Hand-over note: university chemistry group, bench dosing

They feed reagents into small reactors for hours at a time and want a single-syringe infusion pump for the bench. It only pushes; nobody needs it to draw liquid in. We expect to sell 1,500 a year.

**Syringes.** 10 µL to 60 mL, barrels 6.5 to 38 mm across. Their standard one is a 50 mL glass syringe: barrel 32 mm, bore 27.4 mm, 112 mm from the flange's front face to the plunger's end when full. Stroke at least 100 mm.

**Delivery.** At least 80 N on the plunger. Slow end: 0.5 µL/h from a 10 µL syringe with a 60 mm scale, moving at least once a second. Fast end: 400 mL/h from the 50 mL syringe. The user sets syringe, volume and rate at the front, and it stops at the set volume. If power fails, the plunger must not creep back. Fine plungers need a limit that the user can set, so that they are not driven into the end of the barrel.

**Handling.** Syringes change several times a day, so the drive must reposition by hand in seconds. Keep hand forces for this under 20 N, and keys under 5 N. The barrel must be held down with at least 6 N, whatever its size.

**Space.** Footprint 255 x 175 mm; the syringe may overhang on the right. No taller than 165 mm, even while loading. Mass under 2.5 kg without syringe.

**Power.** 200 to 240 V, 50/60 Hz, under 20 W, through an IEC 60320 C14 inlet, switched, fused and earthed.

**Surroundings.** 4 to 40 °C. Liquid drips on the pump, and it is wiped with 70% ethanol. Drips must not reach the mains parts.

## Design

**What the slow and fast ends demand**

A 10 µL syringe with a 60 mm scale moves 6 mm per µL, so 0.5 µL/h is 3 mm/h, or 0.83 µm/s. One move a second therefore needs steps below 0.83 µm. At the fast end, 400 mL/h through a 27.4 mm bore (590 mm²) is 11.3 mm/min.

I choose a 7.5° stepper with a 25:1 gear train and a screw of 1.27 mm lead. Full steps give 1,200 a turn, or 1.06 µm, which is too coarse. Half steps give 2,400 a turn and 0.529 µm, so 1.6 moves a second. At 10 rpm the screw feeds 12.7 mm/min, or 449 mL/h.

I size the slide for 89 N on the plunger, a tenth over the request.

**Keeping the wet side apart from the mains**

One layout hides the screw in the housing and lets the pusher reach up through a slot. That slot would be over 100 mm long, right above the mains supply. I put the whole slide on top of a closed deck instead.

A motor in line with the screw would add about 50 mm (32 mm can, 18 mm shaft) and stand among the drips, under a cover of its own. I hang it below the deck. A belt rises through a 17 mm square opening into a pocket of the syringe holder. Two 16-tooth pulleys 39 mm apart take a stock belt: 2 x 39 + 32 = 110 mm, 55 teeth.

The end block and holder are screwed to a steel chassis under the deck. Aluminium spacers, 4 mm long, pass through the 3 mm plastic, so no plastic is in the screwed joint. Foam gaskets, 1.5 mm thick, are squeezed to 1 mm under both blocks and seal the deck round the openings.

Liquid can still creep down the clamp post, through its 0.05 mm of play, and along the lead screw into the belt's pocket. Both lie over the motor's corner of the floor. Two foam strips, 10 mm high, part this corner from the mains parts, and a 6 mm hole drains it. Sealant closes the strips' joint and fills the gaps at their ends, up to the inlet's tab and to the floor's edge. The liquid could also wick between deck and chassis until it is above the inlet, so sealant runs along the chassis' edge at both openings.

**A slide loaded above its screw**

Flange face and pusher stand up to 144.5 mm apart. The standard syringe needs 112 mm when full: 85 mm of stroke and 27 mm that stay outside. With the same 27 mm, a 60 mL syringe of only 26 mm bore needs 60,000 / 531 + 27 = 140 mm. A slide 20 mm shorter would take it only part-filled.

The axis of a 38 mm barrel lies 31.5 mm above the screw, and the pusher reaches up to it. If it were 3 mm lower, it would push that plunger off centre. The couple, 89 x 31.5 = 2,800 N mm, goes into two 6 mm stainless rods, 38 mm apart. Each sees at most 1,400 / 20.9 = 67 MPa at this thrust, and 200 MPa if the motor stalls at 266 N; annealed 303 stainless yields at about 240 MPa.

Four bronze bushes sit flush in the 20 mm pusher, their centres 16 mm apart along the rods. At a friction of 0.1 they add 2 x 2,800 / 16 x 0.1 = 35 N, so the nut carries 124 N. The thread then needs 124 x 2.8 x tan(4.2° + 8.5°) = 78 N mm. With bushes and belt I estimate 97 of the motor's 200 N mm.

The screw is pulled, not pushed, so it cannot buckle. A clip at its right end passes the pull through shim, pulley and thrust ball bearing into the holder.

**Letting go of the screw by hand**

With a closed nut, the motor would take 137 / 12.7 = 11 minutes to run the pusher back. I use a bronze half nut on a push button: a stem across the pusher, threaded on one wall of its opening. A spring holds it in with 12.7 N. Pressing it 2 mm raises that to 17.7 N and frees the 0.8 mm deep thread.

An ordinary 60° thread would push the nut open with 124 x tan 30° = 72 N, far more than a spring under the 20 N limit can hold. A buttress thread with a 7° thrust flank gives 15 N. Against it stand the spring's 12.7 N and the stem's friction in the pusher, about 124 x 0.1 = 12 N. Its 45° flank leads the nut back in. The 4.2° lead angle is below the friction angle of greased bronze on steel, so the pusher stays put without power.

**One clamp for barrels from 6.5 to 38 mm**

The barrel lies in a 120° groove. Against a 90° groove, this cuts the change in axis height over the range by 4 mm, and so the pusher's lever. A plate on a sliding post presses on the barrel from above.

From the smallest barrel to fully open, the post travels 34.5 mm. The spring is long and soft: 118 mm free, 0.165 N/mm. It gives 60.5 x 0.165 = 10 N on the smallest barrel and 95 x 0.165 = 16 N fully open. Half the coils would double the rate and end above 21 N.

The plate presses 26 mm from the post, which slides in a 20.5 mm guide. Friction there leaves 10 / (1 + 2 x 0.15 x 26 / 20.5) = 7.2 N on the barrel.

Full thrust asks for more. Large flanges bear only on their lower part, so 89 N tips the 32 mm barrel with at least 89 x 12 = 1,070 N mm, and the spring resists with only 14.5 x 34 = 490 N mm. A brass M5 thumb screw in the back of the holder therefore locks the post. Turned with 19 N on either side of its 20 mm head, it presses with about 380 / (0.2 x 5) = 380 N. At a friction of 0.15 on both sides of the post, that holds 2 x 0.15 x 380 = 114 N.

**A stop for fine plungers**

A collar on the rear rod, locked by an M5 set screw with a brass tip, stops the pusher where the user sets it. I estimate that it holds 270 N, against 235 N from the stalled motor.

**Housing, keys and mains**

The housing is one moulding in flame-retardant ABS, since it encloses mains. A porch with a gutter leads drips past the inlet. The floor is 1.5 mm galvanised steel with a tab bent up for the inlet, so the inlet's panel and the main earth stud are on one piece of metal. An enclosed 12 V supply keeps mains off the control board. Four dome switches lie right under an embossed polyester film, beside a one-line display.

**Making 1,500 a year**

The housing justifies a mould, and gets 3 mm walls, 1.5° draft and cored bosses. The three aluminium blocks are milled from bar and anodised, with each block's bores for rods and screw cut in one set-up. Screw, rods, half nut, post, knob, collar and spring seat are turned. Base, chassis, clamp plate, gaskets and key spacer are laser cut, the first two then bent. The keypad film is formed and trimmed, the window is cut from polycarbonate sheet, the two springs are coiled, and the circuit boards are etched and soldered. Motor, belt, pulleys, bushes, thrust bearing, supply, inlet, display, foam strips, feet and fasteners are bought.

**Order of assembly**

1. Press in the bushes, melt the inserts into the housing and fit its rear standoffs.
2. Put spring and half nut into the pusher.
3. Set the rods in the holder with retaining compound, slide on collar and pusher, and let it cure with the pusher at the holder, which lines the rods up.
4. Lay thrust bearing and pulley in the pocket, pass the screw through with the button held, add shim and clip, then the end block.
5. Lay the gaskets, screw the slide to the chassis through the deck, and run sealant along the chassis' edge at both openings.
6. Raise the motor in its slots, pass the belt over, and draw the motor down to tension it.
7. Fit clamp, thumb screw, keys, window, film, display and control board.
8. Equip the base, stick down and seal the foam strips, wire it and close it with the feet.

**Check against the brief**

Three things are still missing from the model and hold up its release: the control board's circuit and firmware, the sealant, and the motor's current limits, syringe by syringe.

- **Syringe range:** met by calculation. Barrels of 6.5 to 38 mm fit, with 0.5 mm of clamp travel to spare at each end. From flange face to pusher there is at most 144.5 mm, so the 50 mL syringe fits full, and so does a 60 mL one that needs 140 mm. Barrels over 34 mm are drawn forward as they are lifted out.
- **Stroke:** met, 137 mm against 100 mm.
- **Thrust:** to be tested; the torque sum leaves a factor of two.
- **Slow end:** 1.6 steps a second by calculation; whether friction lets the plunger follow each one, for hours on end, is to be tested. **Fast end:** 449 mL/h by calculation; motor torque at that speed is to be tested.
- **Front setting, stop at volume:** to be tested with the firmware, which counts steps. Nothing senses a stall or blocked line; the motor then slips at an estimated 206 N on the plunger of a 38 mm barrel, or 206 x tan 12.7° / tan 9.9° = 266 N at a thread friction of 0.1. On the smallest barrel, whose lever is shorter, it is a fifth more. That can burst a small glass syringe: the controller must limit the motor's current to suit each syringe, by values still to be worked out. Bushes and belt alone take 97 - 78 = 19 N mm, worth 22 N on the plunger, so whether the limit is fine enough for the smallest syringes is to be tested.
- **No creep without power:** to be tested; the lead angle is 4.2°, against a friction angle of 5.7° at a friction of 0.1.
- **User's limit:** missed for fine plungers until the current limits are worked out. The collar's margin is only 15%, and at a thread friction of 0.1 instead of 0.15 there is none. For fine plungers the current limit must restore it, and the collar's grip is to be tested.
- **Repositioning by hand:** met; with the button held, the pusher slides its whole 137 mm in one push. The nut may first rest on the thread crests and drop in within 0.3 mm of feed, so the line must be primed before a dose.
- **Hand forces:** met with the plunger unloaded, 17.7 N at the button, 16 N at the clamp and 19 N on either side of the thumb screw. Back pressure adds friction at the nut: under full thrust the button needs about 12.7 + 12 + 124 x tan(8.5° - 7°) = 28 N. The controller therefore first runs the motor back to unload it, which is to be tested. The clamp's lift is near the pump's weight, so the other hand steadies the housing.
- **Keys:** to be tested, estimated 3.8 N.
- **Hold-down:** met by calculation, 7.2 N at the smallest barrel, and still 6.6 N at a friction of 0.2. At full thrust the 32 mm barrel needs at least 1,070 / 34 = 31 N, and the locked post holds about 114 N. If the user leaves the thumb screw slack, friction at the flange must do what the spring can't, which is to be tested. A 38 mm barrel with its line blocked needs at least 266 x 15.4 / 34 = 120 N. Post and spring hold 114 + 15 = 129 N, so only 9 N are left in hand; the screw's grip and the post's M5 stud are to be tested at that load. Without help from preload, the stud's 3.9 mm neck would see 120 x 26 / 5.8 = 540 MPa, over twice its yield: it must be made thicker, or the current limit must keep that load off it.
- **Size:** met, 249 x 156 mm of the 255 x 175 mm allowed, and 147.5 mm high with the clamp open, under 165 mm.
- **Mass:** met, about 2 kg against 2.5 kg.
- **Power:** met for the 20 W limit; the supply is rated 15 W and the motor takes 3 W. The supply's data sheet must still show that it takes 200 to 240 V at 50/60 Hz. Inlet, switch, fuse and earth are as asked.
- **Temperature, drips and ethanol:** to be tested, and with them whether foam strips, drain hole and sealant keep the liquid that creeps past the clamp post and the lead screw from the mains parts.

design.py (build123d, millimetres) builds the pieces and their assembly, and ends with product, the parts list, where each made piece names the folder of its shop programs. Its other words: bodies: what moves as one, the first standing still; joins: how the copies of a body hold; joints: a tree, each at 0 in the pose drawn; after: joints that move first; holds_by: the pair that keeps a setting, or hand, or load; loose: taken away before the rest moves; stops: copies that meet at the end of a range; couples: gears, screws, belts and cables; followers: pushed along until they touch; springs: their two ends; cables: drawn only; order: each copy with the way it comes from, and how far; show: about six seconds of the product at work; pushed: stays until it is moved on; yearly: how many are made in a year; spec: the ratings, loads, sizes and flows of such a product. Part 1 of 2:

FILE: design.py
"""Single-syringe infusion pump, 10 uL to 60 mL, with a 50 mL glass syringe in its clamp."""
import math

from build123d import *


def tan(degrees):
    return math.tan(math.radians(degrees))


def cos(degrees):
    return math.cos(math.radians(degrees))


# Housing
LENGTH, DEPTH, WALL, DRAFT = 249, 152, 3, 1.5
RIM, DECK = 6, 68  # heights over the bench
RISER_Y, RISER_LEAN, APRON_SLOPE = 1, 3, 4
EDGE_R, BACK_R, DECK_R, COVE_R, NOSE_R, CURL_R, ROOT_R = 3, 4, 10, 8, 14, 16, 0.8
NOSE_Y, NOSE_Z = -75.5, 16  # the nose curls under below this line
NOSE_WALL = 4.4  # straight inside, so that the core draws
FEET = [(x, y) for x in (-113, 113) for y in (-58, 62)]
FOOT_D, FOOT_H, FOOT_SEAT = 15, 8, 2.2

# Keypad, display and board
KEY_Y, KEY_Z = -38, 32.5  # middle of the keypad, on the apron
PAD_L, PAD_W, PAD_R, FILM, RECESS = 172, 25, 4, 0.26, 0.5  # the thinnest film that can be formed
KEYS_X = [18 + 17 * k for k in range(4)]
KEY_W, KEY_R, KEY_RISE = 12, 2.5, 0.5
SWITCH_H, SWITCH_TRAVEL, KEY_SPACER_T = 0.8, 0.25, 0.35  # dome switches, 0.05 under the keys
LCD_X, VIEW, VIEW_R, PANE, PANE_T = -44.5, (61, 12.5), 1.5, (68, 18), 0.8
KEY_BOARD_X, TAIL_AT, TAIL_SLOT = sum(KEYS_X) / len(KEYS_X), (0, -4), (10, 7)  # the key board has the pane's size
LCD_BOARD, LCD_HOLES, LCD_BEZEL, LCD_GLASS, LCD_H = (80, 36), (75, 31), (71.3, 24.3), (64.5, 14), 7.6
BOARD_Z, PCB = KEY_Z - 12, 1.6  # top face of the control board and of the display's board
BOARD_X, BOARD_Y, BOARD, BOARD_R, BOARD_HOLES = 54, -32, (86, 52), 2, (56, 42)
POWER_PLUG, MOTOR_PLUG, LCD_PLUG, KEY_PLUG = (-13, 16.5), (14, 16.5), (-36.5, 0), (-12, -22.5)  # on the board

# Slide
SPACER_D, SPACER_L, GASKET_T = 8, 4, 1.5  # the blocks stand on the chassis and squeeze their gaskets to 1
BLOCK_Z = DECK - WALL + SPACER_L
AXIS_Y, AXIS_H = 36.5, 8.5  # the lead screw, over the blocks' underside
AXIS_Z = BLOCK_Z + AXIS_H
ROD_D, ROD_PITCH, ROD_SEAT, PLAY = 6, 38, 10, 0.03
BLOCK_W, BLOCK_R = 51, 5
END_X, END_T, END_H = -98, 19.5, 17.5
HOLDER_X, HOLDER_L, HOLDER_W, HOLDER_H = 66.5, 51, 59.5, 24.5
VEE_ANGLE, VEE_DEPTH = 120, 6.5
PUSHER_T, PUSHER_H, SCREW_HOLE = 20, 40, 7.2  # up to the axis of a barrel 38 across
BUSH_D, BUSH_L, BUSH_OVER = 10, 4, 0.03  # sold s7, for an H7 bore
COLLAR_D, COLLAR_L, COLLAR_SCREW = 14, 7.5, 5
FIX_PITCH, FIX_DEPTH, HOLDER_FIX = 24, 11, (6, 19)  # M4 screws from below
GATE = (HOLDER_X + sum(HOLDER_FIX) / 2, AXIS_Y)  # the housing's sprue, whose stub stands free under the holder
ROD_L = HOLDER_X - END_X + 2 * ROD_SEAT - 0.4

# Lead screw and half nut: 1/4-20 buttress, greased. The steep flank takes the thrust, the 45 degree one leads the nut in
SCREW_D, ROOT_D, LEAD, FLANK, CREST, BACKLASH = 6.35, 4.7, 1.27, 7, 0.15, 0.1
ROOT_W, ROOT_PLAY = 0.45, 0.1  # the groove's foot is steep on both sides, as wide as the tool
GROOVE_H, NUT_MINOR = (SCREW_D - ROOT_D) / 2, ROOT_D + ROOT_PLAY
END_PLAY, IDLE_GAP = 0.1, 0.6  # set by the choice of shim; left at the end block
SCREW_X = END_X + IDLE_GAP  # where the thread begins
THREAD_L, RELIEF_D, RELIEF_L = HOLDER_X + 1 - SCREW_X, 4.5, 3
IDLE_D, IDLE_L, IDLE_BUSH_D = 4, 7, 8  # in the end block
JOURNAL_D, BEARING_D, BEARING_L, BEARING_AT = 5, 9, 8, 11  # in the holder
POCKET_AT, POCKET, POCKET_H, POCKET_R = 21.5, (26, 17), 16.5, 3.5  # in the holder
BELT_GAP = POCKET[1]  # square opening in the deck, under the pocket's end
THRUST_D, THRUST_L, RACE_T, SHIM_T = 10, 4, 1.3, 0.5  # thrust ball bearing F5-10M
SCREW_GROOVE, SCREW_CLIP_T, SCREW_TAIL = (3.2, 0.65), 0.6, 1.4  # for DIN 6799 3.2, which takes the thrust
FLAT_L, FLAT_DEPTH = 4, 0.5
NUT_PHASE = BACKLASH - ROOT_W - (GROOVE_H + ROOT_PLAY / 2) * tan(FLANK)  # the nut's groove from the screw's, seated on the 45 degree flanks
PUSHER_X = SCREW_X + 83 * LEAD + NUT_PHASE  # its middle
BUTTON_D, STEM_FRONT = 12.5, 37  # from the screw's axis
STEM_D, STEM_PLAY, STEM_BACK = 11, 0.05, 5
NUT_TRAVEL, NUT_FLOOR, ROD_SLOT = 2, 13, 6.2
BUTTON_AT = BLOCK_W / 2 + NUT_TRAVEL  # its shoulder, which stops on the pusher
NUT_SPRING = dict(wire=0.9, outer=10, active_coils=3, free_length=13, fitted_length=NUT_FLOOR - STEM_BACK)

PULLEY_TEETH, PULLEY_OD, PULLEY_D, PULLEY_L, HUB_L, BELT_W, BELT_C = 16, 9.68, 13, 15, 6, 6, 39
THRUST_X = HOLDER_X + POCKET_AT
PULLEY_X = THRUST_X + THRUST_L
BELT_X = PULLEY_X + (HUB_L + PULLEY_L) / 2
MOTOR_X, MOTOR_Z = 95, AXIS_Z - BELT_C
CAN_D, CAN_L, CAN_DROP, BOSS_D, EAR_PITCH, EAR_T, SHAFT_L = 35, 32, 9, 9, 42, 3, 18
MOTOR_SLIDE = (-1.5, 4.5)  # down to tension the belt, up to pass it over the pulley's flange
CHASSIS_T, CHASSIS_Z = 2, DECK - WALL
CHASSIS_X, CHASSIS_Y = (-114, 87), (11, 55.5, 63)
LIP_H, FLANGE_H, LUG_H, MOTOR_HOLE = 13, 43, 19, 3.4

# The user's syringe, a bought mate of the pump: 50 mL, ground glass, Luer lock
BARREL_D, BORE_D, BARREL_L, CONE_L = 32, 27.4, 127.5, 7
FLANGE_D, FLANGE_FLATS, FLANGE_T, FLANGE_TURN = 45, 37, 4, 48
ML = 1000 / (math.pi * BORE_D**2 / 4)  # mm of stroke a millilitre
PLUNGER_L, HEAD_D, HEAD_T, NECK_D, NECK_L = 154, 31, 7, 21, 22
TIP_D, TIP_L, GROUND_FIT = 9.5, 12.5, 0.02
BARREL_Z = BLOCK_Z + HOLDER_H - VEE_DEPTH + BARREL_D / 2 / math.sin(math.radians(VEE_ANGLE / 2))
PLUNGER_X, TIP_X = PUSHER_X + PUSHER_T / 2, HOLDER_X + BARREL_L + CONE_L
DOSE = HOLDER_X + BARREL_L - 1 - PLUNGER_X - PLUNGER_L  # stroke that is left in the syringe

# Clamp
POST_X, POST_Y, POST_D, POST_PLAY = 83.5, 62.5, 8, 0.05
LOCK_D, LOCK_L, LOCK_HEAD, LOCK_H = 5, 10, (20, 4), 13  # M5 thumb screw that locks the post, and its height in the holder
LOCK = Location((POST_X, POST_Y + POST_D / 2 + 0.3, BLOCK_Z + LOCK_H), (-90, 0, 0))  # drawn slack
PLATE_L, PLATE_W, PLATE_T, PLATE_R, PLATE_TAIL, PLATE_HOLE = 44.5, 18, 3, 3.5, 8.5, 12.5
PLATE_Z = BARREL_Z + BARREL_D / 2
KNOB_D, KNOB_H, KNOB_DOME, KNOB_NECK, KNOB_WAIST, KNOB_UNDER = 16, 16, 2.5, 11, 7.5, 9
STUD_D, STUD_L, STUD_RELIEF, KNOB_TAP = 5, 10, (3.9, 2), 9  # M5
CLIP_GROOVE = (6, 0.75)  # for DIN 6799 6
CLAMP_LIFT, CLAMP_DROP = 7, PLATE_Z - BLOCK_Z - HOLDER_H  # opens over barrels up to 38 across
SEAT_Z, SEAT_D, SEAT_T = 43, 14, 1.5  # the spring's lower seat
SPRING_BORE, SPRING_BORE_H = 12.5, 4  # its upper seat, in the holder
SPRING_L = BLOCK_Z + SPRING_BORE_H - SEAT_Z
GUIDE_D, GUIDE_BORE, GUIDE_L = 10, 8.1, SPRING_L - CLAMP_LIFT  # the seat's sleeve guides the spring and ends the lift
CLIP_AT = PLATE_Z - SEAT_Z + SEAT_T  # the clip's groove, below the post's shoulder
POST_L = CLIP_AT + 3
# Long and soft: 10 N on a 6.6 barrel, 14.5 N on this one
CLAMP_SPRING = dict(wire=0.8, outer=12, active_coils=18, free_length=118, fitted_length=SPRING_L)

BASE_T, BASE_Z, BASE_L, BASE_Y = 1.5, FOOT_H, 242, (-70.5, 71.5)
FLOOR = BASE_Z + BASE_T
STANDOFF_L, STANDOFF_STUD = 40, 6  # under the deck, where a boss would be too tall to mould
CORNERS = [(x, y, FLOOR + (STANDOFF_L if y > RISER_Y else 0)) for x, y in FEET]
INLET_X, INLET_Z, INLET_CUT, TAB_W, TAB_TOP, NOTCH_W, NOTCH_TOP = 15, 31, (47.5, 27.5), 100, 53, 55, 49
PORCH_Y, GUTTER, DRIP_SLOPE = 79, 2, 5  # over the inlet
SUPPLY_AT, SUPPLY_HOLES = (-68, 32), 39
BASE_STUDS, CHASSIS_STUD = [(x, 30) for x in (15, -10, 35)], (20, AXIS_Y)  # earth: from the inlet, to the supply, to the chassis
VENTS_AT, VENTS, VENT_PITCH, VENT = [(-55, -8), (55, -55)], 9, 8, (3, 18)  # by the supply and by the buzzer
DRIP_STRIP, DRAIN, DRAIN_D = (8, 61, 10), (105, 25), 6  # foam round the motor's corner of the floor, and the hole that drains it
DRIP_STRIPS = [Location((55, 38, FLOOR)), Location((89.5, 11.5, FLOOR), (0, 0, 90))]

UP = (Align.CENTER, Align.CENTER, Align.MIN)
DOWN = (Align.CENTER, Align.CENTER, Align.MAX)
PANEL = Plane(Location((0, KEY_Y, KEY_Z), (APRON_SLOPE, 0, 0)))


def grid(x, y, pitches):
    return [(x + i * pitches[0] / 2, y + j * pitches[1] / 2) for i in (-1, 1) for j in (-1, 1)]


LCD_SCREWS, BOARD_SCREWS = grid(LCD_X, KEY_Y, LCD_HOLES), grid(BOARD_X, BOARD_Y, BOARD_HOLES)
BLOCK_SCREWS = [(x, AXIS_Y + s * FIX_PITCH / 2) for x in (END_X - END_T / 2, *[HOLDER_X + at for at in HOLDER_FIX]) for s in (-1, 1)]
SUPPLY_SCREWS = [(SUPPLY_AT[0] + s * SUPPLY_HOLES / 2, SUPPLY_AT[1]) for s in (-1, 1)]
MOTOR_SCREWS = [(AXIS_Y + s * EAR_PITCH / 2, MOTOR_Z - CAN_DROP) for s in (-1, 1)]


def case_form(wall=0):
    """The housing's outer form or, with a wall, the room inside it."""
    def apron(y):
        return y, KEY_Z - wall + (y - KEY_Y) * tan(APRON_SLOPE)

    top, low = DECK - wall, NOSE_Z - CURL_R - 1
    back, side, riser = DEPTH / 2 - wall, LENGTH / 2 - wall, RISER_Y + wall
    nose = NOSE_Y + (NOSE_WALL if wall else 0)
    corners = [((back - (top - RIM) * tan(DRAFT), top), BACK_R - 0.8 * wall),
               ((riser, top), DECK_R - wall),
               (apron(riser - (DECK - KEY_Z) * tan(RISER_LEAN)), COVE_R + wall),
               (apron(nose + (0.2 if wall else 0)), NOSE_R - wall),
               ((nose - (0.2 if wall else 0), low), 0 if wall else CURL_R),
               ((back + (RIM - low) * tan(DRAFT), low), 0)]
    with BuildPart() as form:
        with BuildSketch(Plane.YZ) as profile:
            Polygon(*[point for point, _ in corners], align=None)
            for point, radius in corners:
                if radius:
                    fillet(profile.vertices().sort_by_distance(point)[0], radius)
        extrude(amount=LENGTH, both=True)
        with BuildSketch(Plane.XZ):
            with Locations((0, low)):
                Trapezoid(2 * (side + (RIM - low) * tan(DRAFT)), 2 * DECK, 90 - DRAFT, align=(Align.CENTER, Align.MIN))
        extrude(amount=DEPTH, both=True, mode=Mode.INTERSECT)
        ends = form.faces().sort_by(Axis.X)
        fillet(ends[0].edges() + ends[-1].edges(), EDGE_R - 0.7 * wall)
        split(bisect_by=Plane.XY.offset(RIM - wall / 2))
    return form.part


def arch(width, top, radius):
    """The outline round the inlet, drafted 3 degrees."""
    with BuildSketch() as outline:
        with Locations((INLET_X, top)):
            Trapezoid(width + 2 * top * tan(3), top, 87, align=(Align.CENTER, Align.MAX))
        fillet(outline.vertices().group_by(Axis.Y)[-1], radius)
    return outline.sketch


def case_skin():
    roof, lip = NOTCH_TOP + WALL, NOTCH_TOP + WALL + GUTTER
    with BuildPart() as skin:
        with BuildSketch(Plane.YZ):  # a porch over the inlet, whose gutter sheds drips to both sides
            Polygon((BASE_Y[1], RIM), (PORCH_Y + (lip - RIM) * tan(DRAFT), RIM), (PORCH_Y, lip), (PORCH_Y - 1.5, lip), (PORCH_Y - 2, roof), (BASE_Y[1], roof), align=None)
        extrude(amount=LENGTH, both=True)
        with BuildSketch(Plane.XZ):
            add(arch(NOTCH_W + 2 * WALL, lip, 2 * WALL))
        extrude(amount=-DEPTH, mode=Mode.INTERSECT)
        add(case_form())
        with BuildSketch(PANEL.offset(1)):
            RectangleRounded(PAD_L + 0.6, PAD_W + 0.6, PAD_R + 0.3)
        extrude(amount=-1 - RECESS, mode=Mode.SUBTRACT)
        for x, depth in ((LCD_X, PANE_T), (KEY_BOARD_X, PANE_T + KEY_SPACER_T)):  # seats of the window and the key board
            with Locations(PANEL.location * Location((x, 0))):
                Box(PANE[0] + 0.4, PANE[1] + 0.4, RECESS + depth, align=DOWN, mode=Mode.SUBTRACT)
    return skin.part


def deck_openings():
    """For the spacers, the clamp's spring and the belt"""
    with BuildSketch() as openings:
        with Locations(*BLOCK_SCREWS):
            Circle(SPACER_D / 2 + 0.3)
        with Locations((POST_X, POST_Y)):
            Circle(CLAMP_SPRING["outer"] / 2 + 0.5)
        with Locations((THRUST_X + POCKET[0] - BELT_GAP / 2, AXIS_Y)):
            RectangleRounded(BELT_GAP, BELT_GAP, POCKET_R)
    return openings.sketch


def case_room():
    """All that the core forms: the room between the bosses, and the openings"""
    def ceiling(y):
        return DECK - WALL if y > RISER_Y else KEY_Z - WALL + (y - KEY_Y) * tan(APRON_SLOPE)

    bosses = [*[(*at, 7.6, 4) for at in CORNERS], *[(*at, BOARD_Z, 4.8, 1.75) for at in LCD_SCREWS + BOARD_SCREWS]]
    with BuildPart() as room:
        add(case_form(WALL))
        for x, y, z, outside, hole in bosses:
            height = ceiling(y) - z
            with Locations((x, y, z)):
                Cone(outside / 2, outside / 2 + (height + 2) * tan(0.5), height + 2, align=UP, mode=Mode.SUBTRACT)
                fillet(room.edges(Select.LAST).sort_by(Axis.Z)[-1], ROOT_R)
                Cone(hole / 2, hole / 2 - height * tan(0.5), height, align=UP)
        for x, y, z in CORNERS:  # ribs tie the corner bosses to the side walls
            with BuildSketch(Plane.XY.offset(z)):
                with Locations((x + math.copysign(7, x), y)):
                    Rectangle(8, 1.2)
            extrude(amount=ceiling(y) + 1 - z, taper=-0.5, mode=Mode.SUBTRACT)
        with BuildSketch(PANEL.offset(0.5 - WALL)):  # keeps the wall even under the key board's seat
            with Locations((KEY_BOARD_X, 0)):
                Rectangle(PANE[0] + 5, PANE[1] + 5)
        extrude(amount=-1.5, taper=45, mode=Mode.SUBTRACT)
        with BuildSketch(Plane.XY.offset(KEY_Z)):
            with Locations((LCD_X, KEY_Y)):
                RectangleRounded(VIEW[0] + 1, VIEW[1] + 1, VIEW_R)
            with Locations((KEY_BOARD_X + TAIL_AT[0], KEY_Y + TAIL_AT[1])):
                RectangleRounded(*TAIL_SLOT, 1)
        extrude(amount=-2 * WALL)
        with BuildSketch(Plane.XY.offset(DECK)):
            add(deck_openings())
        extrude(amount=WALL + 1, both=True)
        with BuildSketch(Plane.XZ.offset(-PORCH_Y - 2)):  # the inlet's notch, whose ceiling falls outward
            add(arch(NOTCH_W, NOTCH_TOP, WALL))
        extrude(amount=4 * WALL, dir=(0, -1, tan(DRIP_SLOPE)))
    return room.part


def make_housing():
    with BuildPart() as housing:
        add(case_skin())
        add(case_room(), mode=Mode.SUBTRACT)
    return housing.part


def make_gasket(x, length, width):
    """Closed-cell foam under the block that begins at x, at its free thickness"""
    with BuildPart() as gasket:
        with BuildSketch():
            with Locations((0, -BLOCK_W / 2)):
                Rectangle(length, width, align=(Align.MIN, Align.MIN))
            with Locations((-x, -AXIS_Y)):
                add(deck_openings(), mode=Mode.SUBTRACT)
                with Locations(GATE):
                    Circle(3.5, mode=Mode.SUBTRACT)
        extrude(amount=GASKET_T)
    return gasket.part


def make_end_gasket():
    return make_gasket(END_X - END_T, END_T, BLOCK_W)


def make_holder_gasket():
    return make_gasket(HOLDER_X, HOLDER_L, HOLDER_W)


def bend_section(t, height):
    """A flange that rises from the origin along +y, outside face on x = 0, with its bend (radius t inside) toward -x."""
    with BuildSketch() as section:
        Rectangle(t, height, align=(Align.MAX, Align.MIN))
        Rectangle(2 * t, 2 * t, align=(Align.MAX, Align.MIN), mode=Mode.SUBTRACT)
        with BuildSketch(mode=Mode.PRIVATE) as corner:
            with Locations((-2 * t, 2 * t)):
                Circle(2 * t)
                Circle(t, mode=Mode.SUBTRACT)
            Rectangle(2 * t, 2 * t, align=(Align.MAX, Align.MIN), mode=Mode.INTERSECT)
        add(corner.sketch)
    return section.sketch


def base_floor():
    with BuildSketch() as floor:
        with Locations((0, sum(BASE_Y) / 2)):
            RectangleRounded(BASE_L, BASE_Y[1] - BASE_Y[0], 4)
        with Locations((INLET_X, BASE_Y[1])):
            Rectangle(TAB_W + 2 * BASE_T, 4 * BASE_T, mode=Mode.SUBTRACT)
            with GridLocations(TAB_W + BASE_T, 0, 2, 1):  # bend reliefs
                SlotOverall(7 * BASE_T, BASE_T, rotation=90, mode=Mode.SUBTRACT)
        for places, d in ((FEET, 3.6), (SUPPLY_SCREWS, 3.5), (BASE_STUDS, 4), ([DRAIN], DRAIN_D)):
            with Locations(*places):
                Circle(d / 2, mode=Mode.SUBTRACT)
        with Locations(*VENTS_AT):
            with GridLocations(VENT_PITCH, 0, VENTS, 1):
                SlotOverall(VENT[1], VENT[0], rotation=90, mode=Mode.SUBTRACT)
    return floor.sketch


def make_base():
    with BuildPart() as base:
        extrude(base_floor(), BASE_T)
        with BuildSketch(Plane((INLET_X, BASE_Y[1], 0), (0, 1, 0), (1, 0, 0))):
            add(bend_section(BASE_T, TAB_TOP - BASE_Z))
        extrude(amount=TAB_W / 2, both=True)
        with Locations((INLET_X, BASE_Y[1], INLET_Z - BASE_Z)):
            Box(INLET_CUT[0], 3 * BASE_T, INLET_CUT[1], mode=Mode.SUBTRACT)  # IEC 60320 C14 inlet with switch
    return base.part


def chassis_top():
    (left, lip_end), (front, back, _), t = CHASSIS_X, CHASSIS_Y, CHASSIS_T
    with BuildSketch() as top:
        Polygon((left, front + 2 * t), (lip_end + t, front + 2 * t), (lip_end + t, front), (MOTOR_X - t, front), (MOTOR_X - t, back), (left, back), align=None)
        with Locations((lip_end + t / 2, front + 2 * t)):  # bend relief
            SlotOverall(3 * t, t, rotation=90, mode=Mode.SUBTRACT)
        for places, d in ((BLOCK_SCREWS, 4.5), ([CHASSIS_STUD], 4)):
            with Locations(*places):
                Circle(d / 2, mode=Mode.SUBTRACT)
    return top.sketch


def motor_bracket():
    """The chassis' flange below its bend, by y and by z from the chassis' top: a fork for the motor's boss, and slots for its screws."""
    (front, back, lug), (down, up) = CHASSIS_Y, MOTOR_SLIDE
    with BuildSketch() as bracket:
        with Locations((front, -FLANGE_H)):
            Rectangle(back - front, FLANGE_H - 2 * CHASSIS_T, align=(Align.MIN, Align.MIN))
            Rectangle(lug - front, LUG_H, align=(Align.MIN, Align.MIN))
        with Locations((AXIS_Y, -FLANGE_H)):
            SlotCenterPoint((0, 0), (0, MOTOR_Z + up - CHASSIS_Z + FLANGE_H), BOSS_D + 0.4, mode=Mode.SUBTRACT)
        with Locations(*[(y, z + (down + up) / 2 - CHASSIS_Z) for y, z in MOTOR_SCREWS]):
            SlotCenterToCenter(up - down, MOTOR_HOLE, rotation=90, mode=Mode.SUBTRACT)
    return bracket.sketch


def make_chassis():
    """Carries the blocks, through the deck; its end is the motor's bracket"""
    with BuildPart() as chassis:
        extrude(chassis_top(), CHASSIS_T, dir=(0, 0, -1))
        with BuildSketch(Plane((CHASSIS_X[0], CHASSIS_Y[0], 0), (0, -1, 0), (1, 0, 0))):
            add(bend_section(CHASSIS_T, LIP_H))
        extrude(amount=CHASSIS_X[1] - CHASSIS_X[0])
        with BuildSketch(Plane((MOTOR_X + CHASSIS_T, CHASSIS_Y[0], 0), (1, 0, 0), (0, 1, 0))):
            add(bend_section(CHASSIS_T, 3 * CHASSIS_T))
        extrude(amount=CHASSIS_Y[1] - CHASSIS_Y[0])
        with BuildSketch(Plane.YZ.offset(MOTOR_X)):
            add(motor_bracket())
        extrude(amount=CHASSIS_T)
    return chassis.part


def drilled(d, depth, core=None):
    """A blind hole down from the origin, with the point of its drill; a tapped one runs on at its core size."""
    with BuildPart() as hole:
        Cylinder(d / 2, depth, align=DOWN)
        if core:
            Cylinder(core / 2, depth + 2, align=DOWN)
            with Locations((0, 0, -depth - 2)):
                Cone(0, core / 2, core / 2 / tan(59), align=DOWN)
    return hole.part


def make_end_block():
    """Origin: on its underside, below the screw, at the inner face."""
    with BuildPart() as block:
        Box(END_T, BLOCK_W, END_H, align=(Align.MAX, Align.CENTER, Align.MIN))
        fillet(block.edges().filter_by(Axis.X).group_by(Axis.Z)[-1], BLOCK_R)
        with Locations(Plane.YZ):
            with Locations((-ROD_PITCH / 2, AXIS_H), (ROD_PITCH / 2, AXIS_H)):
                Hole(ROD_D / 2, ROD_SEAT)
            with Locations((0, AXIS_H)):
                Hole(IDLE_BUSH_D / 2, BEARING_L + 1)
        with Locations(*[Location((-END_T / 2, s * FIX_PITCH / 2, 0), (180, 0, 0)) for s in (-1, 1)]):
            add(drilled(4, FIX_DEPTH, 3.3), mode=Mode.SUBTRACT)
    return block.part


def make_holder():
    """Origin: on its underside, below the screw, at the face that the barrel's flange bears on."""
    half_vee = VEE_DEPTH * tan(VEE_ANGLE / 2)
    front, back = -BLOCK_W / 2, HOLDER_W - BLOCK_W / 2
    with BuildPart() as holder:
        with BuildSketch(Plane.YZ) as profile:
            Polygon((front, 0), (back, 0), (back, HOLDER_H), (half_vee, HOLDER_H), (0, HOLDER_H - VEE_DEPTH), (-half_vee, HOLDER_H), (front, HOLDER_H), align=None)
            fillet(profile.vertices().sort_by_distance((front, HOLDER_H))[0], BLOCK_R)
        extrude(amount=HOLDER_L)
        with BuildSketch():  # for the thrust bearing and the pulley; the belt passes the screw's end
            with Locations((POCKET_AT + POCKET[0] / 2, 0)):
                RectangleRounded(*POCKET, POCKET_R)
        extrude(amount=POCKET_H, mode=Mode.SUBTRACT)
        with Locations(Plane((0, 0, AXIS_H), (0, 1, 0), (-1, 0, 0))):
            with GridLocations(ROD_PITCH, 0, 2, 1):
                Hole(ROD_D / 2, ROD_SEAT)
            CounterBoreHole(BEARING_D / 2, BEARING_D / 2 + 0.1, BEARING_AT, BEARING_AT + BEARING_L + 0.5)
            Hole(JOURNAL_D / 2 + 0.25, POCKET_AT + 1)
        with Locations(*[Location((x, s * FIX_PITCH / 2, 0), (180, 0, 0)) for x in HOLDER_FIX for s in (-1, 1)]):
            add(drilled(4, FIX_DEPTH, 3.3), mode=Mode.SUBTRACT)
        with Locations(Location((POST_X - HOLDER_X, POST_Y - AXIS_Y, 0), (180, 0, 0))):
            CounterBoreHole(POST_D / 2, SPRING_BORE / 2, SPRING_BORE_H)
        with Locations(Plane((POST_X - HOLDER_X, back, LOCK_H), (1, 0, 0), (0, 1, 0))):
            Cylinder(LOCK_D / 2, back - POST_Y + AXIS_Y, align=DOWN, mode=Mode.SUBTRACT)  # M5, for the thumb screw
    return holder.part


def make_pusher():
    """Origin: on the screw's axis, in the middle of the block."""
    with BuildPart() as pusher:
        with Locations((0, 0, -AXIS_H)):
            Box(PUSHER_T, BLOCK_W, PUSHER_H, align=UP)
        fillet(pusher.edges().filter_by(Axis.X).group_by(Axis.Z)[-1], BLOCK_R)
        with Locations(Plane.YZ):
            Hole(SCREW_HOLE / 2)
            with GridLocations(ROD_PITCH, 0, 2, 1):
                Hole(BUSH_D / 2)
        with Locations(Plane.XZ.offset(-NUT_FLOOR)):
            Cylinder(STEM_D / 2, BLOCK_W, align=UP, mode=Mode.SUBTRACT)
    return pusher.part


def make_guide_rod():
    with BuildPart() as rod:
        Cylinder((ROD_D - PLAY) / 2, ROD_L, align=UP)
        chamfer(rod.edges().filter_by(GeomType.CIRCLE), 0.5)
    return rod.part


KNEE = (LEAD - CREST - ROOT_W - 2 * GROOVE_H * tan(FLANK)) / (1 - tan(FLANK))  # depth at which the 45 degree flank ends


def groove_walls(depth):
    """Where the steep wall and the other one lie at that depth, from the middle of the groove's foot."""
    steep = ROOT_W / 2 + (GROOVE_H - depth) * tan(FLANK)
    return -steep, steep + max(KNEE - depth, 0) * (1 - tan(FLANK))


def groove_turn(mouth, way):
    """One turn of the groove that opens at that diameter: the screw's (way 1), or the nut's (way -1), which is the same turned about."""
    corners = ((-0.05, 0), (GROOVE_H, 0), (GROOVE_H, 1), (KNEE, 1), (-0.05, 1))
    with BuildPart() as turn:
        with BuildSketch(Plane.XZ):
            Polygon(*[(mouth / 2 - way * depth, way * groove_walls(depth)[wall]) for depth, wall in corners], align=None)
        sweep(path=Helix(LEAD, LEAD, mouth / 2), is_frenet=True)
    return turn.part


SHOULDER_AT = HOLDER_X + BEARING_AT - END_PLAY - SCREW_X
GROOVE_AT = PULLEY_X + PULLEY_L + SHIM_T + SCREW_CLIP_T - SCREW_X  # its loaded wall
SCREW_END = GROOVE_AT + SCREW_TAIL
FLAT_AT = PULLEY_X + HUB_L / 2 - SCREW_X


def make_lead_screw():
    with BuildPart() as screw:
        Cylinder(SCREW_D / 2, THREAD_L, align=UP)
        with Locations(*[(0, 0, k * LEAD) for k in range(-2, int(THREAD_L / LEAD) + 2)]):
            add(groove_turn(SCREW_D, 1), mode=Mode.SUBTRACT)
        Cylinder((IDLE_D - PLAY) / 2, IDLE_L, align=DOWN)
        journal, groove = JOURNAL_D - PLAY, GROOVE_AT - SCREW_GROOVE[1]
        for d, start, end in ((RELIEF_D, THREAD_L, THREAD_L + RELIEF_L), (SCREW_D, THREAD_L + RELIEF_L, SHOULDER_AT),
                              (journal, SHOULDER_AT, groove), (SCREW_GROOVE[0], groove, GROOVE_AT), (journal, GROOVE_AT, SCREW_END)):
            with Locations((0, 0, start)):
                Cylinder(d / 2, end - start, align=UP)
        ends = screw.faces().filter_by(GeomType.PLANE).sort_by(Axis.Z)
        chamfer(ends[0].edges() + ends[-1].edges(), 0.4)
        with Locations((JOURNAL_D / 2 - FLAT_DEPTH, 0, FLAT_AT)):  # the set screw's seat
            Box(1, JOURNAL_D, FLAT_L, align=(Align.MIN, Align.CENTER, Align.CENTER), mode=Mode.SUBTRACT)
    return screw.part


SLOT_ENDS = (-ROD_PITCH / 2 - NUT_TRAVEL - 0.2, -ROD_PITCH / 2)


def make_half_nut():
    """The button and its stem along y; the screw runs along z, and only the rear wall of its opening is threaded."""
    with BuildPart() as nut:
        with Locations(Plane.XZ.offset(BUTTON_AT)):
            Cylinder(BUTTON_D / 2, STEM_FRONT - BUTTON_AT, align=UP)
            Cylinder((STEM_D - STEM_PLAY) / 2, BUTTON_AT + STEM_BACK, align=DOWN)
        chamfer(nut.faces().sort_by(Axis.Y)[0].edges(), 0.8)
        chamfer(nut.faces().sort_by(Axis.Y)[-1].edges(), 0.3)
        Hole(NUT_MINOR / 2)
        with Locations(*[(0, 0, k * LEAD) for k in range(-6, 6)]):
            add(groove_turn(NUT_MINOR, -1), mode=Mode.SUBTRACT)
        with Locations((0, -NUT_TRAVEL)):
            Hole(SCREW_HOLE / 2)
        with BuildSketch():  # the front rod runs through this slot and keeps the stem from turning
            with Locations((0, sum(SLOT_ENDS) / 2)):
                SlotCenterToCenter(SLOT_ENDS[1] - SLOT_ENDS[0], ROD_SLOT, rotation=90)
        extrude(amount=STEM_D, both=True, mode=Mode.SUBTRACT)
    return nut.part


def make_stop_collar():
    with BuildPart() as collar:
        Cylinder(COLLAR_D / 2, COLLAR_L)
        chamfer(collar.edges().filter_by(GeomType.CIRCLE), 0.4)
        Hole(ROD_D / 2 + 0.05)
        with Locations(Plane.YZ):
            Cylinder(COLLAR_SCREW / 2, COLLAR_D, align=DOWN, mode=Mode.SUBTRACT)  # M5
    return collar.part


def make_clamp_post():
    with BuildPart() as post:
        Cylinder((POST_D - POST_PLAY) / 2, POST_L, align=DOWN)
        Cylinder(STUD_D / 2, STUD_L, align=UP)  # M5
        ends = post.faces().sort_by(Axis.Z)
        chamfer(ends[0].edges() + ends[-1].edges(), 0.5)
        for z, (d, width) in ((-CLIP_AT, CLIP_GROOVE), (STUD_RELIEF[1], STUD_RELIEF)):
            with BuildSketch(Plane.XY.offset(z)):
                Circle(POST_D)
                Circle(d / 2, mode=Mode.SUBTRACT)
            extrude(amount=-width, mode=Mode.SUBTRACT)
    return post.part


def make_spring_seat():
    with BuildPart() as seat:
        Cylinder(SEAT_D / 2, SEAT_T, align=DOWN)
        Cylinder(GUIDE_D / 2, GUIDE_L, align=UP)
        Hole(GUIDE_BORE / 2)
    return seat.part


def make_clamp_plate():
    with BuildPart() as plate:
        with BuildSketch():
            with Locations((0, PLATE_TAIL - PLATE_L / 2)):
                RectangleRounded(PLATE_W, PLATE_L, PLATE_R)
            Circle(STUD_D / 2 + 0.15, mode=Mode.SUBTRACT)
            with Locations((0, AXIS_Y - POST_Y)):
                Circle(PLATE_HOLE / 2, mode=Mode.SUBTRACT)
        extrude(amount=PLATE_T)
    return plate.part


KNOB_EDGE = KNOB_H - KNOB_DOME
KNOB_DOME_R = ((KNOB_D / 2) ** 2 + KNOB_DOME**2) / (2 * KNOB_DOME)


def make_clamp_knob():
    with BuildPart() as knob:
        with BuildSketch(Plane.XZ):
            with BuildLine():
                Polyline((0, KNOB_H), (0, 0), (KNOB_NECK / 2, 0), (KNOB_NECK / 2, KNOB_WAIST), (KNOB_D / 2, KNOB_UNDER), (KNOB_D / 2, KNOB_EDGE))
                RadiusArc((KNOB_D / 2, KNOB_EDGE), (0, KNOB_H), -KNOB_DOME_R)
            make_face()
        revolve()
        with Locations(Rotation(180, 0, 0)):
            add(drilled(STUD_D, KNOB_TAP, 4.2), mode=Mode.SUBTRACT)  # M5
    return knob.part


def make_keypad():
    """Polyester film with four embossed keys."""
    with BuildPart() as keypad:
        with BuildSketch():
            RectangleRounded(PAD_L, PAD_W, PAD_R)
            with Locations((LCD_X, 0)):
                RectangleRounded(*VIEW, VIEW_R, mode=Mode.SUBTRACT)
        extrude(amount=FILM)
        for z, mode in ((FILM, Mode.ADD), (0, Mode.SUBTRACT)):
            with BuildSketch(Plane.XY.offset(z)):
                with Locations(*[(x, 0) for x in KEYS_X]):
                    RectangleRounded(KEY_W + 2 * KEY_RISE, KEY_W + 2 * KEY_RISE, KEY_R + KEY_RISE)
            extrude(amount=KEY_RISE, taper=45, mode=mode)
    return keypad.part


def make_window():
    with BuildPart() as window:
        Box(*PANE, PANE_T, align=DOWN)
    return window.part


def make_key_board():
    """Carries the dome switches right under the film"""
    with BuildPart() as board:
        with BuildSketch():
            RectangleRounded(*PANE, BOARD_R)
        extrude(amount=PANE_T)
    return board.part


def make_key_spacer():
    """Adhesive film between the key board and the keypad, open under each key"""
    with BuildPart() as spacer:
        with BuildSketch():
            RectangleRounded(*PANE, BOARD_R)
            with Locations(*[(x - KEY_BOARD_X, 0) for x in KEYS_X]):
                RectangleRounded(KEY_W + 2 * KEY_RISE, KEY_W + 2 * KEY_RISE, KEY_R + KEY_RISE, mode=Mode.SUBTRACT)
        extrude(amount=KEY_SPACER_T)
    return spacer.part


def make_control_board():
    with BuildPart() as board:
        with BuildSketch():
            RectangleRounded(*BOARD, BOARD_R)
            with GridLocations(*BOARD_HOLES, 2, 2):
                Circle(1.25, mode=Mode.SUBTRACT)
        extrude(amount=PCB)
    return board.part


def make_ring(bore, outside, length, align=UP):
    """A bush, washer or insert."""
    with BuildPart() as ring:
        Cylinder(outside / 2, length, align=align)
        Hole(bore / 2)
    return ring.part


def make_spring(sizes):
    return make_ring(sizes["outer"] - 2 * sizes["wire"], sizes["outer"], sizes["fitted_length"])


def make_screw(d, length, head_d, head_h):
    with BuildPart() as screw:
        Cylinder(head_d / 2, head_h, align=UP)
        fillet(screw.edges().sort_by(Axis.Z)[-1], head_h / 2)
        with Locations((0, 0, head_h)):
            Box(d, d / 5, head_h, mode=Mode.SUBTRACT)
            Box(d / 5, d, head_h, mode=Mode.SUBTRACT)
        Cylinder(d / 2, length, align=DOWN)
    return screw.part


def make_hex_screw(d, length, flats, head_h):
    with BuildPart() as screw:
        with BuildSketch():
            RegularPolygon(flats / 2, 6, major_radius=False)
        extrude(amount=head_h)
        Cylinder(d / 2, length, align=DOWN)
    return screw.part


def make_set_screw(length):
    with BuildPart() as screw:
        Cylinder(1.5, length, align=DOWN)
        chamfer(screw.edges().sort_by(Axis.Z)[0], 0.35)
        with BuildSketch():
            RegularPolygon(0.75, 6, major_radius=False)
        extrude(amount=-1.2, mode=Mode.SUBTRACT)
    return screw.part


TIPPED_L, TIPPED_PITCH, BRASS_D, BRASS_IN, BRASS_OUT = 5, 0.8, 2.4, 1.1, 1.2  # the collar's screw: its brass tip presses 900 N and spares the rod


def make_collar_screw():
    with BuildPart() as screw:
        with Locations((0, 0, BRASS_OUT)):
            Cylinder(COLLAR_SCREW / 2, TIPPED_L - BRASS_OUT, align=UP)
        chamfer(screw.edges().filter_by(GeomType.CIRCLE), 0.6 * TIPPED_PITCH)
        with Locations((0, 0, BRASS_OUT)):
            Cylinder(BRASS_D / 2, BRASS_IN, align=UP, mode=Mode.SUBTRACT)
        with BuildSketch(Plane.XY.offset(TIPPED_L)):
            RegularPolygon(1.25, 6, major_radius=False)
        extrude(amount=-2, mode=Mode.SUBTRACT)
    return screw.part


def make_brass_tip():
    with BuildPart() as tip:
        Cylinder(BRASS_D / 2, BRASS_OUT + BRASS_IN, align=UP)
        chamfer(tip.edges().sort_by(Axis.Z)[0], 0.08 * BRASS_D)
    return tip.part


def make_thrust_bearing():
    with BuildPart() as bearing:
        Cylinder(THRUST_D / 2, RACE_T, align=UP)
        Cylinder(THRUST_D / 2 - 0.3, THRUST_L - RACE_T, align=UP)
        Hole(JOURNAL_D / 2 + 0.1)
    return bearing.part


def make_standoff():
    with BuildPart() as standoff:
        with BuildSketch():
            RegularPolygon(2.75, 6, major_radius=False, rotation=30)
        extrude(amount=STANDOFF_L)
        Cylinder(1.5, STANDOFF_STUD, align=DOWN)
        with Locations((0, 0, STANDOFF_L)):
            Hole(1.5, STANDOFF_STUD)
    return standoff.part


def make_stud():
    with BuildPart() as stud:
        Cylinder(2, 10, align=UP)
    return stud.part


def make_lock_nut(d, flats):
    with BuildPart() as nut:
        with BuildSketch():
            RegularPolygon(flats / 2, 6, major_radius=False)
        extrude(amount=0.8 * d)
        Cylinder(flats / 2 - 0.2, d + 1, align=UP)
        Hole(d / 2)
    return nut.part


def make_clip(groove, outside, thickness):
    with BuildPart() as clip:
        with BuildSketch():
            Circle(outside / 2)
            Circle(groove / 2, mode=Mode.SUBTRACT)
            Rectangle(outside / 2, 0.88 * groove, align=(Align.MIN, Align.CENTER), mode=Mode.SUBTRACT)
        extrude(amount=thickness)
    return clip.part


def make_earth_tag():
    """Its barrel is bent up off the sheet"""
    with BuildPart() as tag:
        with BuildSketch():
            Circle(4)
            Rectangle(7, 2.8, align=(Align.MIN, Align.CENTER))
            Circle(2.15, mode=Mode.SUBTRACT)
        extrude(amount=0.75)
        with Locations(Location((6.2, 0, 2.15), (0, 90, 0))):
            Cylinder(2.15, 10.8, align=UP)
    return tag.part


def make_foot():
    with BuildPart() as foot:
        Cone(FOOT_D / 2 - 1.25, FOOT_D / 2, FOOT_H, align=UP)
        fillet(foot.edges().sort_by(Axis.Z)[0], 0.9)
        with Locations(Rotation(180, 0, 0)):
            CounterBoreHole(1.65, 3.4, FOOT_H - FOOT_SEAT)
    return foot.part


def make_thumb_screw():
    """Origin: its tip."""
    with BuildPart() as screw:
        Cylinder(LOCK_D / 2, LOCK_L, align=UP)
        chamfer(screw.edges().sort_by(Axis.Z)[0], 0.5)
        with Locations((0, 0, LOCK_L)):
            Cylinder(LOCK_HEAD[0] / 2, LOCK_HEAD[1], align=UP)
        fillet(screw.edges().sort_by(Axis.Z)[-1], 0.6)
    return screw.part


def make_drip_strip():
    """Closed-cell foam on the floor, which keeps drips from the mains parts"""
    with BuildPart() as strip:
        Box(*DRIP_STRIP, align=UP)
    return strip.part


def make_pulley():
    with BuildPart() as pulley:
        with BuildSketch():
            Circle(PULLEY_OD / 2)
            with PolarLocations(PULLEY_OD / 2 - 0.15, PULLEY_TEETH):
                Circle(0.6, mode=Mode.SUBTRACT)
        extrude(amount=PULLEY_L)
        Cylinder(PULLEY_D / 2, HUB_L + 1, align=UP)
        with Locations((0, 0, PULLEY_L)):
            Cylinder(PULLEY_D / 2, 1, align=DOWN)
        Hole(JOURNAL_D / 2)
        with Locations(*[Location((0, 0, HUB_L / 2), turn) for turn in ((0, 90, 0), (-90, 0, 0))]):
            Cylinder(1.5, PULLEY_D, align=UP, mode=Mode.SUBTRACT)  # M3
    return pulley.part


def make_belt():
    """Round its pulleys, which turn about z at x = 0 and x = BELT_C."""
    with BuildPart() as belt:
        with BuildSketch():
            with Locations((BELT_C / 2, 0)):
                SlotCenterToCenter(BELT_C, PULLEY_OD + 1.26)
                SlotCenterToCenter(BELT_C, PULLEY_OD, mode=Mode.SUBTRACT)
                with GridLocations(2, PULLEY_OD - 0.3, BELT_C // 2 - 1, 2):
                    Circle(0.5)
        extrude(amount=BELT_W / 2, both=True)
    return belt.part


def make_motor():
    with BuildPart() as motor:
        with Locations((CAN_DROP, 0)):
            Cylinder(CAN_D / 2, CAN_L, align=DOWN)
        with BuildSketch():
            with Locations((CAN_DROP, 0)):
                SlotCenterToCenter(EAR_PITCH, 7, rotation=90)
                with GridLocations(0, EAR_PITCH, 1, 2):
                    Circle(1.5, mode=Mode.SUBTRACT)  # M3
        extrude(amount=-EAR_T)
        Cylinder(BOSS_D / 2, 1.5, align=UP)
        Cylinder(JOURNAL_D / 2 + 0.03, 12, mode=Mode.SUBTRACT)
    return motor.part


def make_motor_shaft():
    with BuildPart() as shaft:
        with Locations((0, 0, SHAFT_L)):
            Cylinder(JOURNAL_D / 2, SHAFT_L + 5.8, align=DOWN)
        with Locations((JOURNAL_D / 2 - FLAT_DEPTH, 0, 3)):
            Box(1, JOURNAL_D, SHAFT_L, align=(Align.MIN, Align.CENTER, Align.MIN), mode=Mode.SUBTRACT)
    return shaft.part


def make_display():
    with BuildPart() as display:
        Box(*LCD_BOARD, PCB, align=DOWN)
        with GridLocations(*LCD_HOLES, 2, 2):
            Hole(1.25)
        Box(*LCD_BEZEL, LCD_H, align=UP)
        with Locations((0, 0, 1)):
            Box(*LCD_GLASS, LCD_H, align=UP, mode=Mode.SUBTRACT)
    return display.part


def make_screen():
    with BuildPart() as screen:
        Box(*LCD_GLASS, LCD_H - 1.2, align=UP)
    return screen.part


def make_key_switch():
    with BuildPart() as body:
        Box(5.2, 5.2, SWITCH_H - SWITCH_TRAVEL, align=UP)
        with GridLocations(0, 3.7, 1, 2):
            Box(6.4, 0.5, 0.15, align=UP)
        with Locations((0, 0, SWITCH_H - SWITCH_TRAVEL)):
            Hole(1.05, SWITCH_H / 2)
    return body.part


def make_key_button():
    with BuildPart() as button:
        with Locations((0, 0, SWITCH_H)):
            Cylinder(1, SWITCH_H / 2, align=DOWN)
    return button.part


ROCKER_AT = (0, 14, 2)
INLET_TABS = [(-7, -15.5), (7, -15.5), (0, -11.5), *grid(*ROCKER_AT[:2], (8, 10))]  # live, neutral, earth; the switch's two inputs and its two outputs
INLET_DEPTH, INLET_TAB, RECEPTACLE_L = 24, (0.8, 4.8, 8), 16

# Inside the inlet's switch: at each pole a sprung plunger in the rocker rides over a knife edge and tips a blade onto its contact
ROCKER_TILT, ROCKER_HEEL, POLES = 9, (8.2, 3), (-3.5, 3.5)  # a heel ends the swing each way
PIVOT_D, PIVOT_L, SWITCH_PLAY = 1.2, 16, 0.1
SLEEVE_D, SLEEVE_L, PIN_D, PIN_L, PIN_LIFT = 4, 12, 2.5, 6, 1.2  # the rocker's sleeves, and the plungers in them
BLADE, BLADE_NOTCH, BLADE_TILT = (14, 4, 0.8), 0.3, 15
KNIFE_AT, KNIFE_H, CONTACT_X, CHAMBER = 14, 3, 5.8, (15, 4.4)  # from the rocker's pivot; the contact opens 3
PIN_REACH = (KNIFE_AT * cos(BLADE_TILT) - BLADE[2] + BLADE_NOTCH - PIN_D / 2) / cos(ROCKER_TILT + BLADE_TILT)  # to the centre of its nose
ROCKER_SPRING = dict(wire=0.3, outer=2.4, active_coils=12, free_length=10.8, fitted_length=PIN_REACH + PIN_D / 2 - PIN_L)


def switch_room():
    def seat(x):
        return x, -KNIFE_AT - BLADE_NOTCH / cos(BLADE_TILT) - x * tan(BLADE_TILT)

    end, floor = CHAMBER[0] / 2, -KNIFE_AT - KNIFE_H
    with BuildPart() as room:
        with BuildSketch(*[Plane.XZ.offset(y) for y in POLES]):
            Polygon((0, 0), (0, -KNIFE_AT), (KNIFE_H * tan(25), floor), (CONTACT_X, floor), seat(CONTACT_X), seat(end), (end, 0), align=None)
            mirror(about=Plane.YZ)
        extrude(amount=CHAMBER[1] / 2, both=True)
        with Locations((0, 0, -(ROCKER_HEEL[0] * tan(ROCKER_TILT) + ROCKER_HEEL[1]) * cos(ROCKER_TILT))):
            Box(19.2, 13, 8, align=UP)
        Cylinder((PIVOT_D + SWITCH_PLAY) / 2, PIVOT_L + 4 * SWITCH_PLAY, rotation=(90, 0, 0))
    return room.part


def make_inlet():
    """IEC 60320 C14 with fuse drawer and switch well; the cord comes from +z."""
    with BuildPart() as inlet:
        with BuildSketch():
            RectangleRounded(31, 51.5, 2)
        extrude(amount=3)
        Box(INLET_CUT[1] - 0.4, INLET_CUT[0] - 0.4, INLET_DEPTH, align=DOWN)
        with BuildSketch(Plane.XY.offset(3)):
            with Locations((0, -13.5)):
                Polygon((-12.3, -8.3), (12.3, -8.3), (12.3, 3.3), (7.3, 8.3), (-7.3, 8.3), (-12.3, 3.3), align=None)
        extrude(amount=-16.5, mode=Mode.SUBTRACT)
        for (x, y), length in zip(INLET_TABS, (13, 13, 16)):  # the earth pin makes first
            with Locations((x, y, -14)):
                Box(2, 4, length, align=UP)
        with Locations(*[(x, y, -INLET_DEPTH) for x, y in INLET_TABS]):
            Box(*INLET_TAB, align=DOWN)
        with Locations(ROCKER_AT):
            add(switch_room(), mode=Mode.SUBTRACT)
        with BuildSketch(Plane.XY.offset(3)):
            Rectangle(24, 8)
            Rectangle(23, 7, mode=Mode.SUBTRACT)
        extrude(amount=-1.5, mode=Mode.SUBTRACT)
        with BuildSketch(Plane.XZ):  # snaps
            edge = INLET_CUT[1] / 2
            Polygon((edge - 0.5, -BASE_T - 7), (edge + 1, -BASE_T - 0.1), (edge - 0.5, -BASE_T - 0.1), align=None)
            mirror(about=Plane.YZ)
        extrude(amount=4, both=True)
    return inlet.part

def make_receptacle():
    """Covers its tab and the wire's crimp."""
    with BuildPart() as receptacle:
        with BuildSketch():
            RectangleRounded(4, 7.5, 1)
        extrude(amount=-RECEPTACLE_L)
        Box(INLET_TAB[0] - 0.04, *INLET_TAB[1:], align=DOWN, mode=Mode.SUBTRACT)
    return receptacle.part


def make_rocker():
    heel, under = ROCKER_HEEL
    with BuildPart() as rocker:
        with BuildSketch(Plane.XZ):
            Polygon((-8.8, 3.2), (-heel, -under), (heel, -under), (8.8, 3.2), (0, 1.8), align=None)
        extrude(amount=6.3, both=True)
        Cylinder(PIVOT_D / 2, PIVOT_L, rotation=(90, 0, 0))
        with Locations(*[(0, y) for y in POLES]):
            Cylinder(SLEEVE_D / 2, SLEEVE_L, align=DOWN)
            Cylinder((PIN_D + SWITCH_PLAY) / 2, SLEEVE_L, align=DOWN, mode=Mode.SUBTRACT)
    return rocker.part


def make_rocker_plunger():
    """Origin: the centre of its round nose."""
    with BuildPart() as plunger:
        Cylinder(PIN_D / 2, PIN_L - PIN_D / 2, align=UP)
        Sphere(PIN_D / 2)
    return plunger.part


def make_contact_blade():
    """Origin: the root of the notch that sits on the knife edge."""
    with BuildPart() as blade:
        with BuildSketch(Plane.XZ):
            with Locations((0, -BLADE_NOTCH)):
                Rectangle(BLADE[0], BLADE[2], align=(Align.CENTER, Align.MIN))
            Polygon((0, 0), (-BLADE_NOTCH, -BLADE_NOTCH), (BLADE_NOTCH, -BLADE_NOTCH), align=None, mode=Mode.SUBTRACT)
        extrude(amount=BLADE[1] / 2, both=True)
    return blade.part


SUPPLY_ENDS = [(24, -18.7 + 7.62 * k, 17.5) for k in range(5)]  # +12 V, 0 V, earth, neutral, live


def make_supply():
    with BuildPart() as supply:
        Box(62.5, 51, 1.5, align=UP)
        with Locations((-7, 0)):
            Box(48.5, 51, 28, align=UP)
        with Locations((-7, 0, 28)):
            with GridLocations(8, 8, 4, 4):
                Hole(2.5, 1)
        with Locations((23, SUPPLY_ENDS[2][1])):
            Box(12, 39.6, 15, align=UP)
        with Locations(*SUPPLY_ENDS):
            Cylinder(2.7, 2.5, align=DOWN)
        with GridLocations(SUPPLY_HOLES, 0, 2, 1):
            Cylinder(1.5, 3, align=UP, mode=Mode.SUBTRACT)  # M3
    return supply.part


def make_barrel():
    """Origin: the flange's face that bears on the holder. A tick for each 2 mL."""
    r, bore, end = BARREL_D / 2, BORE_D / 2, BARREL_L + CONE_L
    with BuildPart() as barrel:
        with BuildSketch(Plane.XZ) as wall:
            Polygon((bore, -FLANGE_T), (FLANGE_D / 2, -FLANGE_T), (FLANGE_D / 2, 0), (r, 0), (r, BARREL_L + 2), (TIP_D / 2, end),
                    (1, end), (1, end - 3), (bore, BARREL_L - 1), align=None)
            fillet(wall.vertices().group_by(Axis.X)[-1], FLANGE_T / 2 - 0.2)
            fillet(wall.vertices().sort_by_distance((r, BARREL_L + 2))[0], 4)
        revolve()
        Box(FLANGE_FLATS, 2 * FLANGE_D, 3 * end, rotation=(0, 0, FLANGE_TURN), mode=Mode.INTERSECT)
        for ml in range(0, 51, 2):
            start, arc = (180, 72) if ml % 10 == 0 else (197, 38)
            with BuildSketch(Plane.XZ.rotated((0, 0, start))):
                with Locations((r, BARREL_L - 1.5 - ml * ML)):
                    Rectangle(0.5, 0.5)
            revolve(revolution_arc=arc, mode=Mode.SUBTRACT)
    return barrel.part


def make_plunger():
    r = (BORE_D - GROUND_FIT) / 2
    with BuildPart() as plunger:
        with BuildSketch(Plane.XZ) as wall:
            Polygon((0, 0), (HEAD_D / 2, 0), (HEAD_D / 2, HEAD_T), (NECK_D / 2, HEAD_T), (NECK_D / 2, NECK_L), (r, NECK_L + 3), (r, PLUNGER_L), (0, PLUNGER_L), align=None)
            fillet(wall.vertices().group_by(Axis.X)[-1], 3)
            fillet(wall.vertices().sort_by_distance((r, NECK_L + 3))[0], 5)
        revolve()
    return plunger.part


def make_plunger_ring():
    with BuildPart() as ring:
        Torus(NECK_D / 2 + 2, 2)
    return ring.part


def make_luer_tip():
    """Male Luer lock, ISO 80369-7: 3.95 at the tip, 6% taper, collar thread 8."""
    floor, tip = TIP_L - 6.5, TIP_L + 2.2
    with BuildPart() as luer:
        with BuildSketch(Plane.XZ):
            Polygon((1, 0), (TIP_D / 2, 0), (TIP_D / 2, TIP_L), (4, TIP_L), (4, floor), (3.95 / 2 + 0.03 * (tip - floor), floor), (3.95 / 2, tip), (1, tip), align=None)
        revolve()
        with Locations((0, 0, 4)):
            with PolarLocations(TIP_D / 2, 4, start_angle=20):  # staking marks
                Sphere(0.7, mode=Mode.SUBTRACT)
    return luer.part


def along_x(x, y=AXIS_Y, z=AXIS_Z):
    """Lays a piece's z axis along the slide, with its x axis down."""
    return Location((x, y, z), (0, 90, 0))


def from_below(x, y, z):
    return Location((x, y, z), (180, 0, 0))


RODS_Y = (AXIS_Y - ROD_PITCH / 2, AXIS_Y + ROD_PITCH / 2)
BUSHES_X = (PUSHER_X - PUSHER_T / 2, PUSHER_X + PUSHER_T / 2 - BUSH_L)  # pressed flush
COLLAR_X = HOLDER_X - COLLAR_L / 2
COLLAR_TIP = Location((COLLAR_X, RODS_Y[1], AXIS_Z + (ROD_D - PLAY) / 2))
PULLEYS = [along_x(PULLEY_X), along_x(2 * BELT_X - PULLEY_X, z=MOTOR_Z) * Rotation(180, 0, 0)]  # the motor's has its hub outward
PULLEY_SCREWS = [place * Location((0, 0, HUB_L / 2), turn) * Location((0, 0, tip + 3)) for place, d in zip(PULLEYS, (JOURNAL_D - PLAY, JOURNAL_D))
                 for turn, tip in (((0, 90, 0), JOURNAL_D / 2 - FLAT_DEPTH), ((-90, 0, 0), d / 2))]  # one on the flat, one on the round
